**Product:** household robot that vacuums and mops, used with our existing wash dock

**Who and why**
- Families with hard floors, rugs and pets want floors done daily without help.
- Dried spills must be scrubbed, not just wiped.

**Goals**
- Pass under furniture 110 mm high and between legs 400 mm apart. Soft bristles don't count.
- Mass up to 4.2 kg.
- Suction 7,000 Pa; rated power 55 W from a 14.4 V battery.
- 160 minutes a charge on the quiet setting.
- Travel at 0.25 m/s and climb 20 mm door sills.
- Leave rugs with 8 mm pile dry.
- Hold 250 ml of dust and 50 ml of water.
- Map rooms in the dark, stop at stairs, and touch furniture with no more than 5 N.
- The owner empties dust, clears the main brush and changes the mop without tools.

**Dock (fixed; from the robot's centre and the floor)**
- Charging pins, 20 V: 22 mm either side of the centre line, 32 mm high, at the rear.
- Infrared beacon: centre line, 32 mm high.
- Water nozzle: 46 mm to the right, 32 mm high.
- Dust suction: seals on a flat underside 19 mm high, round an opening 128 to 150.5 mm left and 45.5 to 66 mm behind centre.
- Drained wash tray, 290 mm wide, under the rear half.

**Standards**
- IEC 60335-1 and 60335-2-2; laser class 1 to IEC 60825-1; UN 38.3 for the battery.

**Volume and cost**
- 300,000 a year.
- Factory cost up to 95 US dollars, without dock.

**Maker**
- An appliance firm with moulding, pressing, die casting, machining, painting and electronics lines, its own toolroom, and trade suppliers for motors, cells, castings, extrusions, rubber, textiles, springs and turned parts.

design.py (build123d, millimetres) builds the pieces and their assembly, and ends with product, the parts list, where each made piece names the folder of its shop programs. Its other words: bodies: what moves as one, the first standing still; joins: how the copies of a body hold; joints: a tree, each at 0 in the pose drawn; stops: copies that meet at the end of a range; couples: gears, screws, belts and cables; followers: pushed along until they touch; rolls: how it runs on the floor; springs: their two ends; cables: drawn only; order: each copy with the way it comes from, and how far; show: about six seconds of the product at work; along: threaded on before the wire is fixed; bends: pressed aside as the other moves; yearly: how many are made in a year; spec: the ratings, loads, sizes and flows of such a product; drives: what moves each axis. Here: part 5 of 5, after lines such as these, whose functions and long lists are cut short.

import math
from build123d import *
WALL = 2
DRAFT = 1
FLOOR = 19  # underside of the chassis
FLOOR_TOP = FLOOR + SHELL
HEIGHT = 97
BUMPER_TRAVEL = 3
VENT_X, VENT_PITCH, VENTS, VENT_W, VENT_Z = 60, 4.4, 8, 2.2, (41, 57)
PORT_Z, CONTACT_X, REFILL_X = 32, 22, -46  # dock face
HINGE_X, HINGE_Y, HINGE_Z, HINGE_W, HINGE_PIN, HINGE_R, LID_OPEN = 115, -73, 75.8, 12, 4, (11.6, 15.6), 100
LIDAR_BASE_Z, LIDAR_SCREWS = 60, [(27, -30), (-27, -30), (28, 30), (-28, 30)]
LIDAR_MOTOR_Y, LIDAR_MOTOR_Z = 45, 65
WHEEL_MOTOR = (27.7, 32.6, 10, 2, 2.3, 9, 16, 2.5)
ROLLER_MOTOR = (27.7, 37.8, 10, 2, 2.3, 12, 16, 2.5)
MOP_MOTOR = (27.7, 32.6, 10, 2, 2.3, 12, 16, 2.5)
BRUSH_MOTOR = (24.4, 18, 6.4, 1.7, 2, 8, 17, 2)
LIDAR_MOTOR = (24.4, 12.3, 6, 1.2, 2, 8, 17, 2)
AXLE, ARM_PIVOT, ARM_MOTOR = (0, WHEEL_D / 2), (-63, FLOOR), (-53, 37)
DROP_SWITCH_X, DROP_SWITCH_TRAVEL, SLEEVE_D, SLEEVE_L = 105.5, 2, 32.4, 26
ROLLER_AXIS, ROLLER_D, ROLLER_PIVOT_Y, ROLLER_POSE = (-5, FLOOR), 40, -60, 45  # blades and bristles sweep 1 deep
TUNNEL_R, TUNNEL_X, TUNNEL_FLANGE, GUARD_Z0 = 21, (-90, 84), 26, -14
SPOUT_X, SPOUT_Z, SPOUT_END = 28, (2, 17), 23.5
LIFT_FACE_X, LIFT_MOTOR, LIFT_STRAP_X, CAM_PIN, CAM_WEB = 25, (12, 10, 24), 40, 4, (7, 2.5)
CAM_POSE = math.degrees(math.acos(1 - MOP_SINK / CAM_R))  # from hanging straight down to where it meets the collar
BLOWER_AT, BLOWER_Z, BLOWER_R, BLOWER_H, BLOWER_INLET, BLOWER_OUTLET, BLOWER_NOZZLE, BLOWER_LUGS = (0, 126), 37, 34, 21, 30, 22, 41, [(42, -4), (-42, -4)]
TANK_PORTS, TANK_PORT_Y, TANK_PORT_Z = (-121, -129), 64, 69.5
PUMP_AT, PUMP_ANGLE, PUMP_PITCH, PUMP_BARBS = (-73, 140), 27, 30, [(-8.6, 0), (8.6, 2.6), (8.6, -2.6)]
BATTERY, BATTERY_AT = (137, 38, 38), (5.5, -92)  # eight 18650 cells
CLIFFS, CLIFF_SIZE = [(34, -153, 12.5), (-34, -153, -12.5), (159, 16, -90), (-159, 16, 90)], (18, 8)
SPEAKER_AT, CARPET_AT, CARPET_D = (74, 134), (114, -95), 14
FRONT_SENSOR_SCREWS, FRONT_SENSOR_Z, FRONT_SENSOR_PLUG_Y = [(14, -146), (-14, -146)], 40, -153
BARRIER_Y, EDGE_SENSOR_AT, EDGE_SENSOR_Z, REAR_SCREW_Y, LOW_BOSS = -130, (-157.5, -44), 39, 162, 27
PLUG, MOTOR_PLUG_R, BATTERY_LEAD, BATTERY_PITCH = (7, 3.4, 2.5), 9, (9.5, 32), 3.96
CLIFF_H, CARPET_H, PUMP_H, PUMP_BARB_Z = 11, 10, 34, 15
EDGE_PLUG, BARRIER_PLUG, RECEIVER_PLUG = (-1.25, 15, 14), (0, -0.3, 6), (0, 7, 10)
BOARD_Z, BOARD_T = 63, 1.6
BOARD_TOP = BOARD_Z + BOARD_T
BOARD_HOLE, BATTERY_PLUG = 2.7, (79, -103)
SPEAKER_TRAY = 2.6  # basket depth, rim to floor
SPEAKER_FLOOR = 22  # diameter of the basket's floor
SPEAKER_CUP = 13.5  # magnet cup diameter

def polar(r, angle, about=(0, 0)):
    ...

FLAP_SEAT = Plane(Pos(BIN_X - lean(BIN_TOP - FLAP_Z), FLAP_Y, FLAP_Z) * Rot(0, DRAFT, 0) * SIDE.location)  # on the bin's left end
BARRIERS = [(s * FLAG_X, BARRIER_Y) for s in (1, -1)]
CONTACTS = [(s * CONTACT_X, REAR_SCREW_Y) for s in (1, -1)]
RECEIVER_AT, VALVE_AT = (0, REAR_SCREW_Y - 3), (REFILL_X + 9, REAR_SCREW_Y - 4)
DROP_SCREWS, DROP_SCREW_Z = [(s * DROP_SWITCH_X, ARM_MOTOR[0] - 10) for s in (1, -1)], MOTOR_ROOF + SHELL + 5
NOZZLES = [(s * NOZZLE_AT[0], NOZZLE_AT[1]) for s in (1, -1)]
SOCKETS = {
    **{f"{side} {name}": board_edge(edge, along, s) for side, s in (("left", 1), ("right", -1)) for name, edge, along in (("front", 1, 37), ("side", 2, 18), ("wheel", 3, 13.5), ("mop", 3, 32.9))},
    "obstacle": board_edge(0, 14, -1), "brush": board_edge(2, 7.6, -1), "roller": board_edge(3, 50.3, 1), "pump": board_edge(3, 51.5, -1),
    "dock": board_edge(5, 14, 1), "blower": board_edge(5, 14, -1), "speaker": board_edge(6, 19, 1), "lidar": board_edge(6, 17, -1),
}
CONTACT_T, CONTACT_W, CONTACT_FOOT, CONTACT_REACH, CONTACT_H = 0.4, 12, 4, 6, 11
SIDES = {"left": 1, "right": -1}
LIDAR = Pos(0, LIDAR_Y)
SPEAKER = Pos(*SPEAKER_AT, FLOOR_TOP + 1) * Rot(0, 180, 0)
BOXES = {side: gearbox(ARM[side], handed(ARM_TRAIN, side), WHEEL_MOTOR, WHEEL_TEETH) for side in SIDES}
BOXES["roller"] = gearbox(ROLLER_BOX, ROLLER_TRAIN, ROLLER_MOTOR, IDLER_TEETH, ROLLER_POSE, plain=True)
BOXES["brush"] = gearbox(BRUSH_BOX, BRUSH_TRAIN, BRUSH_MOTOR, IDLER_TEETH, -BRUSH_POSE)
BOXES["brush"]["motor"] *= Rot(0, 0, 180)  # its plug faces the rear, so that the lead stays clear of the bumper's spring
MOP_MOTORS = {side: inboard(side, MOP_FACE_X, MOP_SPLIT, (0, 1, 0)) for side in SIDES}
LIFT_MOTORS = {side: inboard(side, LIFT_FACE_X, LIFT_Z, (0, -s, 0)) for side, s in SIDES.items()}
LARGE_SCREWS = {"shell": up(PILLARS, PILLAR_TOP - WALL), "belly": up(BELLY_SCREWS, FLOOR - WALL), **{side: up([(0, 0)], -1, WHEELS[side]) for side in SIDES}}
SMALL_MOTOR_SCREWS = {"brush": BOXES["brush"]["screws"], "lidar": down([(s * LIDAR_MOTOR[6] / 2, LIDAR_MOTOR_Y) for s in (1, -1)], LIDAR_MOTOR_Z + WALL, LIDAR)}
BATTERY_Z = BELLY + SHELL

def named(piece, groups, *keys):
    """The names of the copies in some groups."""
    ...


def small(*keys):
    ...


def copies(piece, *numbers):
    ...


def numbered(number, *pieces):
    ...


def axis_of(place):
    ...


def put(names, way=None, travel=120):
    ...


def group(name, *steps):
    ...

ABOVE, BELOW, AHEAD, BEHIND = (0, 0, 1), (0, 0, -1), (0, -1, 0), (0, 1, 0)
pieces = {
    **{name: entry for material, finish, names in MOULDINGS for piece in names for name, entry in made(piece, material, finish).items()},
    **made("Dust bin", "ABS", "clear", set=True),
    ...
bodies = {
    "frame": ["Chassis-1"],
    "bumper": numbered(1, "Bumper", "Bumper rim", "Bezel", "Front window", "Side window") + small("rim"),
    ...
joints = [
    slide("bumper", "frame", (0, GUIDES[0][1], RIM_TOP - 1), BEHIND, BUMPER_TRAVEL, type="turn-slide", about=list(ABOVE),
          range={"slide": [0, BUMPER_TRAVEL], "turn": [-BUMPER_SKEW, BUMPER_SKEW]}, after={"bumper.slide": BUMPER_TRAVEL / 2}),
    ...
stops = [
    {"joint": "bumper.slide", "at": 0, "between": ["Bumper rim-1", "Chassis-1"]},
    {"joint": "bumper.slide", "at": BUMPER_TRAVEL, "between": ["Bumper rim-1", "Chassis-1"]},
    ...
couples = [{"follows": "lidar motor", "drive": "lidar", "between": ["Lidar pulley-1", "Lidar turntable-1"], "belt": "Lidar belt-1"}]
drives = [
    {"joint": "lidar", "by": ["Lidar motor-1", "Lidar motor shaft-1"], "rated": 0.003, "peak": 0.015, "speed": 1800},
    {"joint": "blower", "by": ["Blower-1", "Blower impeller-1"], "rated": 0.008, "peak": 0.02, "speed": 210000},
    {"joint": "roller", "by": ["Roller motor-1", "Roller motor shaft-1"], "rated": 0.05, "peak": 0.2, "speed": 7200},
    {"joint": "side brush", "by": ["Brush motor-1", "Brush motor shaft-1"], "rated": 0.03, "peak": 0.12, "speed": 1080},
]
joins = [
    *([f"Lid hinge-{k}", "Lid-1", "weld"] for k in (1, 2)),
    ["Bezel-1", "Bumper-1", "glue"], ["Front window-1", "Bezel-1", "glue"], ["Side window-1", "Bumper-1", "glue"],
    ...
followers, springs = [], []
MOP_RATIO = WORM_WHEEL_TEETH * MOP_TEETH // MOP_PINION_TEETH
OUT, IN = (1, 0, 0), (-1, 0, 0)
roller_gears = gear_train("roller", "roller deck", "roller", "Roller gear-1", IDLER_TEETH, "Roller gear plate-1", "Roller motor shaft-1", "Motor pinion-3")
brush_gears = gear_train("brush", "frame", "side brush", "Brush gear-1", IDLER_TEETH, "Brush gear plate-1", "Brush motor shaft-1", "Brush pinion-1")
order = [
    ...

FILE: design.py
    group("scanner", put("Lidar turntable-1"), put("Lidar core-1", ABOVE), put(small("core"), ABOVE), put("Lidar rotor-1", ABOVE), put(small("rotor"), BELOW)),
    group("lidar", put("Lidar base-1"), put("Lidar coupler-1", ABOVE), put(["6805 inner ring-1", "6805 outer ring-1"], ABOVE), put(["Lidar motor-1", "Lidar motor shaft-1"], BELOW),
          put(named("Small motor screw", SMALL_MOTOR_SCREWS, "lidar"), ABOVE), put("Lidar pulley-1", ABOVE), put("@scanner", ABOVE),
          {"put": ["Lidar belt-1"], "in_place": "wound"}),  # stretched by 5% over both wheels
    group("turret", put("Turret guard-1"), put("Turret disc-1", ABOVE)),
    group("tank", put("Water tank-1"), put("Tank lid-1", ABOVE)),
    group("guard", put("Roller guard-1"), put("Squeegee-1", BEHIND)),
    group("filter", put("Filter-1"), put("Filter gasket-1", BEHIND)),
    group("bin lid", put("Bin lid-1"), put("Bin gasket-1", BELOW)),
    group("duct", put("Air duct-1"), put("Inlet gasket-1", ABOVE)),
    group("blower", put(["Blower-1", "Blower impeller-1"]), put("Outlet duct-1", OUT)),
    group("bin", put("Dust bin-1"), put("Emptying flap-1", axis_of(FLAP_SEAT.location)), put("@filter", axis_of(Rot(-DRAFT, 0, 0))), put("@bin lid", ABOVE)),
    group("board", put("Main board-1"), put(numbered(1, "Key switch", "Key switch button"), ABOVE), put(numbered(2, "Key switch", "Key switch button"), ABOVE)),
    group("lid", put("Lid-1"), put(copies("Lid hinge", 1, 2) + ["Lid magnet-1"], BELOW)),
    group("top", put("Top shell-1"), put(["Turret surround-1", "Lid magnet-2", "Key-1"], ABOVE), put("@lid", ABOVE), put("Front cover-1", ABOVE), put(small("front cover"), BELOW), put(copies("Bumper spring", 1, 2), BELOW), put(small("leaves"), BELOW)),
    group("bumper", put("Bumper-1"), put("Bezel-1", BEHIND), put("Front window-1", AHEAD), put("Side window-1", OUT)),
    group("battery", put("Battery-1"), put(copies("Battery pad", 1, 2), ABOVE)),
    put("Chassis-1"),
    put("@caster", BELOW), put("Stem clip-1", IN, 14),
    put(copies("Nose weight", 1, 2), ABOVE), put(copies("Weight screw", 1, 2, 3, 4), BELOW),
    put("@roller deck", BELOW), put("@left arm", BELOW), put("@right arm", BELOW), put(copies("Pivot clamp", *range(1, 7)), BELOW), put(small("clamps"), BELOW),
    put(copies("Wheel spring", 1, 2), ABOVE),  # stretched over finger and post through the slots in the wells' roofs; the chassis stays upright from here until its top is screwed on
    put("Bumper rim-1", ABOVE), put(copies("Flange screw", 1, 2, 3, 4), ABOVE),
    put(copies("Cliff sensor", 1, 2, 3, 4) + copies("Bumper light barrier", 1, 2) + copies("Charging contact", 1, 2)
        + numbered(1, "Carpet sensor", "Edge sensor", "Obstacle sensor", "Dock receiver", "Refill valve", "Water pump"), ABOVE),
    put(numbered(1, "Speaker basket", "Speaker cone", "Speaker gasket", "Speaker terminals"), ABOVE),
    *(put(numbered(n, "Drop switch", "Drop switch plunger"), ABOVE) for n in (1, 2)),
    put(small("fittings", "contacts"), ABOVE),
    put("Emptying chute-1", ABOVE), put("@left mop", ABOVE), put("@right mop", ABOVE), put(small("mops"), ABOVE), put("@tank", ABOVE),
    put("@duct", ABOVE), put("@blower", ABOVE), put(small("blower"), ABOVE),
    put("@brush gearbox", ABOVE), put(small("brush box"), ABOVE),
    put("@board", ABOVE), put(small("board"), ABOVE),
    put("@lidar", ABOVE), put(small("lidar"), ABOVE), put("@turret", ABOVE), put(small("guard"), ABOVE),
    {"put": ["Throat seal-1"], "path": [[0, 2.3, 0], [0, 0, 3], [0, 20, 0], [0, 0, 100]]}, put("@bin", ABOVE),
    put("@top", ABOVE), put(named("Large screw", LARGE_SCREWS, "shell"), BELOW),
    put("@bumper", AHEAD, 220), put(small("rim"), BELOW),
    put("@battery", BELOW), put("Bottom cover-1", BELOW), put(named("Large screw", LARGE_SCREWS, "belly"), BELOW),
    {"put": ["@roller"], "path": [[-5.2, 0, 0], [0, 0, -80]]}, put("@guard", BELOW),
    put("@side brush", BELOW), put(small("brush"), BELOW), put("@left pad", BELOW), put("@right pad", BELOW),
]

def outlet(at, way):
    """Where a lead ends; z points out along it."""
    return Plane(at, z_dir=way).location


def socket(name, aside=0):
    x, y, facing = SOCKETS[name]
    return outlet((*polar(aside, facing + 90, polar(-0.6, facing, (x, y))), BOARD_TOP + 2.4), (*polar(1, facing), 0))


def top_plug(at, z, local=(0, 0, 0)):
    return Pos(*at[:2], z + PLUG[2]) * Pos(*local)


def motor_plug(place, motor):
    if motor in (BRUSH_MOTOR, LIDAR_MOTOR):
        return place * outlet((motor[0] / 2 + PLUG[2], 0, PLUG[1] / 2 - motor[1]), OUT)
    return place * outlet((0, MOTOR_PLUG_R, -motor[1] - PLUG[2]), BELOW)


def wheel_plug(side):
    return BOXES[side]["motor"] * outlet((SIDES[side] * 4.5, MOTOR_PLUG_R, -WHEEL_MOTOR[1] - 4.6), (SIDES[side], 0, 0))


def pump_barb(k):
    return Pos(*PUMP_AT, LOW_BOSS + PUMP_BARB_Z) * Rot(0, 0, PUMP_ANGLE) * Pos(*PUMP_BARBS[k])


def tank_port(k):
    return outlet((TANK_PORTS[k], TANK_PORT_Y + 8, TANK_PORT_Z), BEHIND)


def battery_lead(k, d, finish):
    """From the back of the plug, 16.5 under the board, to the pack's grommet, in a loop that lets the pack hang out while it is plugged in."""
    (x, y), top, grommet, low = BATTERY_PLUG, BOARD_Z - 16.5, BATTERY_Z + BATTERY_LEAD[1], BATTERY_Z + 6 + 3 * k
    return lead(d, finish, outlet((x, y + k * BATTERY_PITCH, top), BELOW), top - low, [], grommet - low, outlet((x, BATTERY_AT[1] + BATTERY_LEAD[0] - 3 * k, grommet), BELOW))


def course(d, start, first, corners, last, end, body="frame"):
    """Body, place and direction along a way that leaves both ends straight, and bends round its corners at 3.5 diameters."""
    line = [(start * Pos()).position, (start * Pos(0, 0, first)).position, *map(Vector, corners), (end * Pos(0, 0, last)).position, (end * Pos()).position]
    ways = [(b - a).normalized() for a, b in zip(line, line[1:])]
    through = [("frame", line[0], ways[0])]
    for k, (corner, before, after) in enumerate(zip(line[1:], ways, ways[1:]), 2):
        half, radius, on = math.radians(before.get_angle(after)) / 2, 3.5 * d, body if k == len(ways) else "frame"
        middle = corner + (after - before).normalized() * radius * (1 / math.cos(half) - 1)
        through += [(on, corner - before * radius * math.tan(half), before), *[(on, middle, (before + after).normalized())] * (half > 0.35), (on, corner + after * radius * math.tan(half), after)]
    return through + [(body, line[-1], ways[-1])]


def cable(d, finish, through):
    return {"d": d, "finish": finish, "through": [[on, [round(v, 2) for v in at], [round(v, 3) for v in way]] for on, at, way in through]}


def lead(d, finish, *way):
    return cable(d, finish, course(d, *way))


def pair(d, *way):
    """A red and a black lead side by side."""
    through, sides = course(2 * d, *way), []
    for _, _, along in through:
        aside = sides[-1] if sides else along.cross(Vector(0, 0.1, 1))
        sides.append((aside - along * aside.dot(along)).normalized())
    return [cable(d, finish, [(on, at + aside * s * d / 2, along) for (on, at, along), aside in zip(through, sides)]) for s, finish in ((1, RED), (-1, SHEATH))]


RED, SHEATH, HOSE = "red rubber", "black rubber", "clear"
# Rails. The battery, 14.4 V (12 to 16.8), feeds the main board through an 8 A fuse and a main switch, 4 A in work. The rear key or the dock closes that switch and the controller holds it: off, the board draws some 50 uA.
#   The dock's 20 V reach the cells from the two contacts through the charger, 0.8 A, which runs unless the controller stops it.
#   5 V, 2 A, comes from a step-down converter: mapping module, pump, amplifier. 3.3 V, 0.5 A, comes from a regulator: controller.
#   Two load switches feed lidar and obstacle sensor (5 V) and the encoders and other sensors (3.3 V), and are open in standby.
# Drivers. Wheels and mops: a DRV8870 bridge each, limited to 1.02 A and 1.2 A, which their teeth bear; mop lifts: the same, 0.15 A. Their encoders come back in the same leads to the controller's timers.
#   Roller and side brush: the same bridge, limited to 3 A (two contacts and two cores each way) and 0.33 A; the controller reads both shunts and stops a jammed brush.
#   Pump and lidar motor: a low-side AO3400A with a diode each. Blower: its own driver, 2.8 A, with speed command and feedback.
# Inputs. Cliff, carpet and edge sensors go to the controller's converter; bumper barriers, drop switches and the dock receiver to its pins; lidar (serial) and camera (USB, with two laser strobes) to the Linux mapping module.
# Stop. Either key, a wheel that hangs 24 down or the watchdog takes the bridges' inputs and the gates low; after a long press on the rear key the controller opens the main switch.
# The lidar's core has no lead: it takes its power by induction from the coupler, and sends its data back by light.
cables = [
    # Tank to pump
    lead(4, HOSE, tank_port(0), 5, [(-103, 104, 71)], 10, pump_barb(0)),
    # Pump to right pad
    lead(4, HOSE, pump_barb(2), 19, [(-28, 125, 67)], 4, Pos(*NOZZLES[1], FLOOR_TOP + 5)),
    # Pump to left pad
    lead(4, HOSE, pump_barb(1), 14, [(10, 144, 74)], 26, Pos(*NOZZLES[0], FLOOR_TOP + 5)),
    # Refill
    lead(4, HOSE, outlet((REFILL_X, VALVE_AT[1] - 13, PORT_Z), AHEAD), 11, [], 35, tank_port(1)),
    # Battery plus, thermistor and minus
    battery_lead(-1, 1.8, RED), battery_lead(0, 1, "white rubber"), battery_lead(1, 1.8, SHEATH),
    # Left wheel motor and encoder, with slack
    *pair(1.3, socket("left wheel"), 17, [(90, -62, 51)], 6, wheel_plug("left"), "left arm"),
    # Right wheel motor and encoder, with slack
    *pair(1.3, socket("right wheel"), 17, [(-89, -62, 51), (-90, -65, 46)], 4, wheel_plug("right"), "right arm"),
    # Roller motor, with slack
    *pair(1.5, socket("roller"), 9, [(30, -49, 59)], 10, motor_plug(BOXES["roller"]["motor"], ROLLER_MOTOR), "roller deck"),
    # Side brush motor
    *pair(0.9, socket("brush"), 14, [(-121, -88, 56)], 7, motor_plug(BOXES["brush"]["motor"], BRUSH_MOTOR)),
    # Blower
    *pair(1.5, socket("blower"), 11, [(-92, 24, 67), (-94, 97, 73), (-56, 122, 63)], 3, top_plug(BLOWER_AT, BLOWER_Z + BLOWER_H, (-16, 0, 8.6)) * Rot(0, -90, 0)),
    # Left mop motor
    *pair(1.1, socket("left mop", -5), 6, [(104, -57, 71), (156, -45, 74), (157, 36, 62), (130, 89, 49)], 10, motor_plug(MOP_MOTORS["left"], MOP_MOTOR)),
    # Left mop lift
    *pair(1, socket("left mop", 3), 6, [(107, -56, 74), (159, -49, 74), (157, 43, 65)], 5, LIFT_MOTORS["left"] * outlet((0, 0, -LIFT_MOTOR[2] - PLUG[2]), BELOW)),
    # Right mop motor
    *pair(1.1, socket("right mop", -5), 3, [(-66, -52, 68), (-92, 17, 67), (-111, 67, 71), (-130, 90, 61)], 12, motor_plug(MOP_MOTORS["right"], MOP_MOTOR)),
    # Right mop lift
    *pair(1, socket("right mop", 3), 2, [(-93, 15, 63), (-104, 64, 72)], 15, LIFT_MOTORS["right"] * outlet((0, 0, -LIFT_MOTOR[2] - PLUG[2]), BELOW)),
    # Pump
    *pair(0.9, socket("pump"), 2, [(-90, 10, 62), (-99, 54, 70), (-88, 100, 66)], 8, top_plug(PUMP_AT, LOW_BOSS + PUMP_H)),
    # Charging plus
    lead(1.5, RED, socket("dock", -3), 4, [(37, 21, 63), (94, 26, 67), (91, 98, 67), (48, 137, 34)], 6, Pos(*CONTACTS[0], LOW_BOSS + CONTACT_T) * Pos(-4.2, 1.5)),
    # Charging minus
    lead(1.5, SHEATH, socket("dock", -1), 21, [(38, 21, 68), (95, 24, 66), (97, 106, 70)], 32, Pos(*CONTACTS[1], LOW_BOSS + CONTACT_T) * Pos(4.2, 1.5)),
    # Dock receiver
    lead(1.5, SHEATH, socket("dock", 2), 2, [(34, -99, 69), (37, 21, 61), (94, 26, 63), (94, 97, 68)], 19, top_plug(RECEIVER_AT, LOW_BOSS, RECEIVER_PLUG)),
    # Loudspeaker
    *pair(0.75, socket("speaker"), 7, [(29, -68, 66), (36, 25, 59), (94, 25, 54), (104, 115, 75)], 23, SPEAKER * outlet((0, -(SPEAKER_FLOOR + SPEAKER_CUP) / 4, -SPEAKER_TRAY - 1.1), BELOW)),
    # Lidar power and data
    *pair(0.7, socket("lidar", -1.3), 2, [(-8, -93, 59)], 6, LIDAR * outlet((0, 0, LIDAR_BASE_Z + WALL), BELOW)),
    # Lidar motor
    *pair(0.7, socket("lidar", 1.9), 3, [(35, -67, 63), (33, -11, 60)], 2, motor_plug(LIDAR * Pos(0, LIDAR_MOTOR_Y, LIDAR_MOTOR_Z), LIDAR_MOTOR)),
    # Obstacle sensor, a flat cable
    lead(0.6, SHEATH, socket("obstacle"), 1, [], 2, Pos(SOCKETS["obstacle"][0], FRONT_SENSOR_PLUG_Y, FRONT_SENSOR_Z + 21)),
    # Left front cliff sensor
    lead(1.4, SHEATH, socket("left front", -1), 8, [(72, -130, 53), (58, -147, 49)], 8, top_plug(CLIFFS[0], FLOOR_TOP + CLIFF_H)),
    # Left bumper barrier
    lead(1.4, SHEATH, socket("left front", 1), 8, [], 8, top_plug(BARRIERS[0], LOW_BOSS, BARRIER_PLUG)),
    # Left drop switch
    lead(1.4, SHEATH, socket("left side", 2), 18, [(104, -77, 59), (94, -63, 63)], 11, Pos(DROP_SWITCH_X, ARM_MOTOR[0] + 3, DROP_SCREW_Z + WALL)),
    # Left side cliff sensor
    lead(1.4, SHEATH, socket("left side"), 20, [(153, -70, 66)], 4, top_plug(CLIFFS[2], FLOOR_TOP + CLIFF_H)),
    # Right front cliff sensor
    lead(1.4, SHEATH, socket("right front", -1), 8, [(-72, -130, 53), (-58, -147, 49)], 8, top_plug(CLIFFS[1], FLOOR_TOP + CLIFF_H)),
    # Right bumper barrier
    lead(1.4, SHEATH, socket("right front", 1), 9, [], 4, top_plug(BARRIERS[1], LOW_BOSS, BARRIER_PLUG)),
    # Right drop switch
    lead(1.4, SHEATH, socket("right side", -2), 18, [(-104, -77, 59), (-94, -63, 63)], 11, Pos(-DROP_SWITCH_X, ARM_MOTOR[0] + 3, DROP_SCREW_Z + WALL)),
    # Right side cliff sensor
    lead(1.4, SHEATH, socket("right side"), 37, [(-157, -33, 61)], 4, top_plug(CLIFFS[3], FLOOR_TOP + CLIFF_H)),
    # Carpet sensor
    lead(1.4, SHEATH, socket("left side", -2), 5, [], 1, top_plug(CARPET_AT, FLOOR_TOP + CARPET_H)),
    # Edge sensor
    lead(1.4, SHEATH, socket("right side", 2), 1, [(-146, -85, 64)], 8, top_plug(EDGE_SENSOR_AT, EDGE_SENSOR_Z, EDGE_PLUG)),
]

product = {
    "name": "Robot vacuum cleaner and mop",
    "yearly": 300000,
    "pieces": pieces,
    "bodies": bodies,
    "joins": joins,
    "joints": joints,
    "stops": stops,
    "couples": couples,
    "followers": followers,
    "springs": springs,
    "drives": drives,
    "cables": cables,
    "bends": [["Bumper spring-1", "Bumper-1"], ["Bumper spring-2", "Bumper-1"], ["Throat seal-1", "Roller housing-1"], ["Throat seal-1", "Roller guard-1"]],
    "rolls": {"along": list(AHEAD), "wheels": [["left wheel", "Tyre-1"], ["right wheel", "Tyre-2"], ["caster wheel", "Caster wheel-1"]]},
    "order": order,
    "show": [
        {"move": {"roll": 300, "lidar": 720, "side brush": -720, "roller": 1440, "left mop motor": 540 * MOP_RATIO, "right mop motor": 540 * MOP_RATIO, "blower": -3600}, "seconds": 3, "steady": True},
        {"move": {"roll": 340, "lidar": 1080, "side brush": -1080, "roller": 2160, "left lift cam": 180 - CAM_POSE, "right lift cam": 180 - CAM_POSE, "bumper.slide": BUMPER_TRAVEL}, "seconds": 1.2},
        {"move": {"roll": 240, "lidar": 1440, "side brush": -1440, "roller": 2880, "bumper.slide": 0}, "seconds": 1.2},
        {"move": {"lid": LID_OPEN}, "seconds": 1},
    ],
    "spec": {
        "size": [None, None, HEIGHT], "grams": 3700, "volts": 14.4, "watts": 55, "run_hours": 2.67,
        "flows": [{"of": "air", "bar": 0.07, "in": [0, ROLLER_AXIS[0] + TUNNEL_R, FLOOR + sum(SPOUT_Z) / 2], "out": [VENT_X, BLOWER_AT[1] + BLOWER_R - BLOWER_OUTLET / 2, BLOWER_Z + BLOWER_H / 2]}],
    },
}
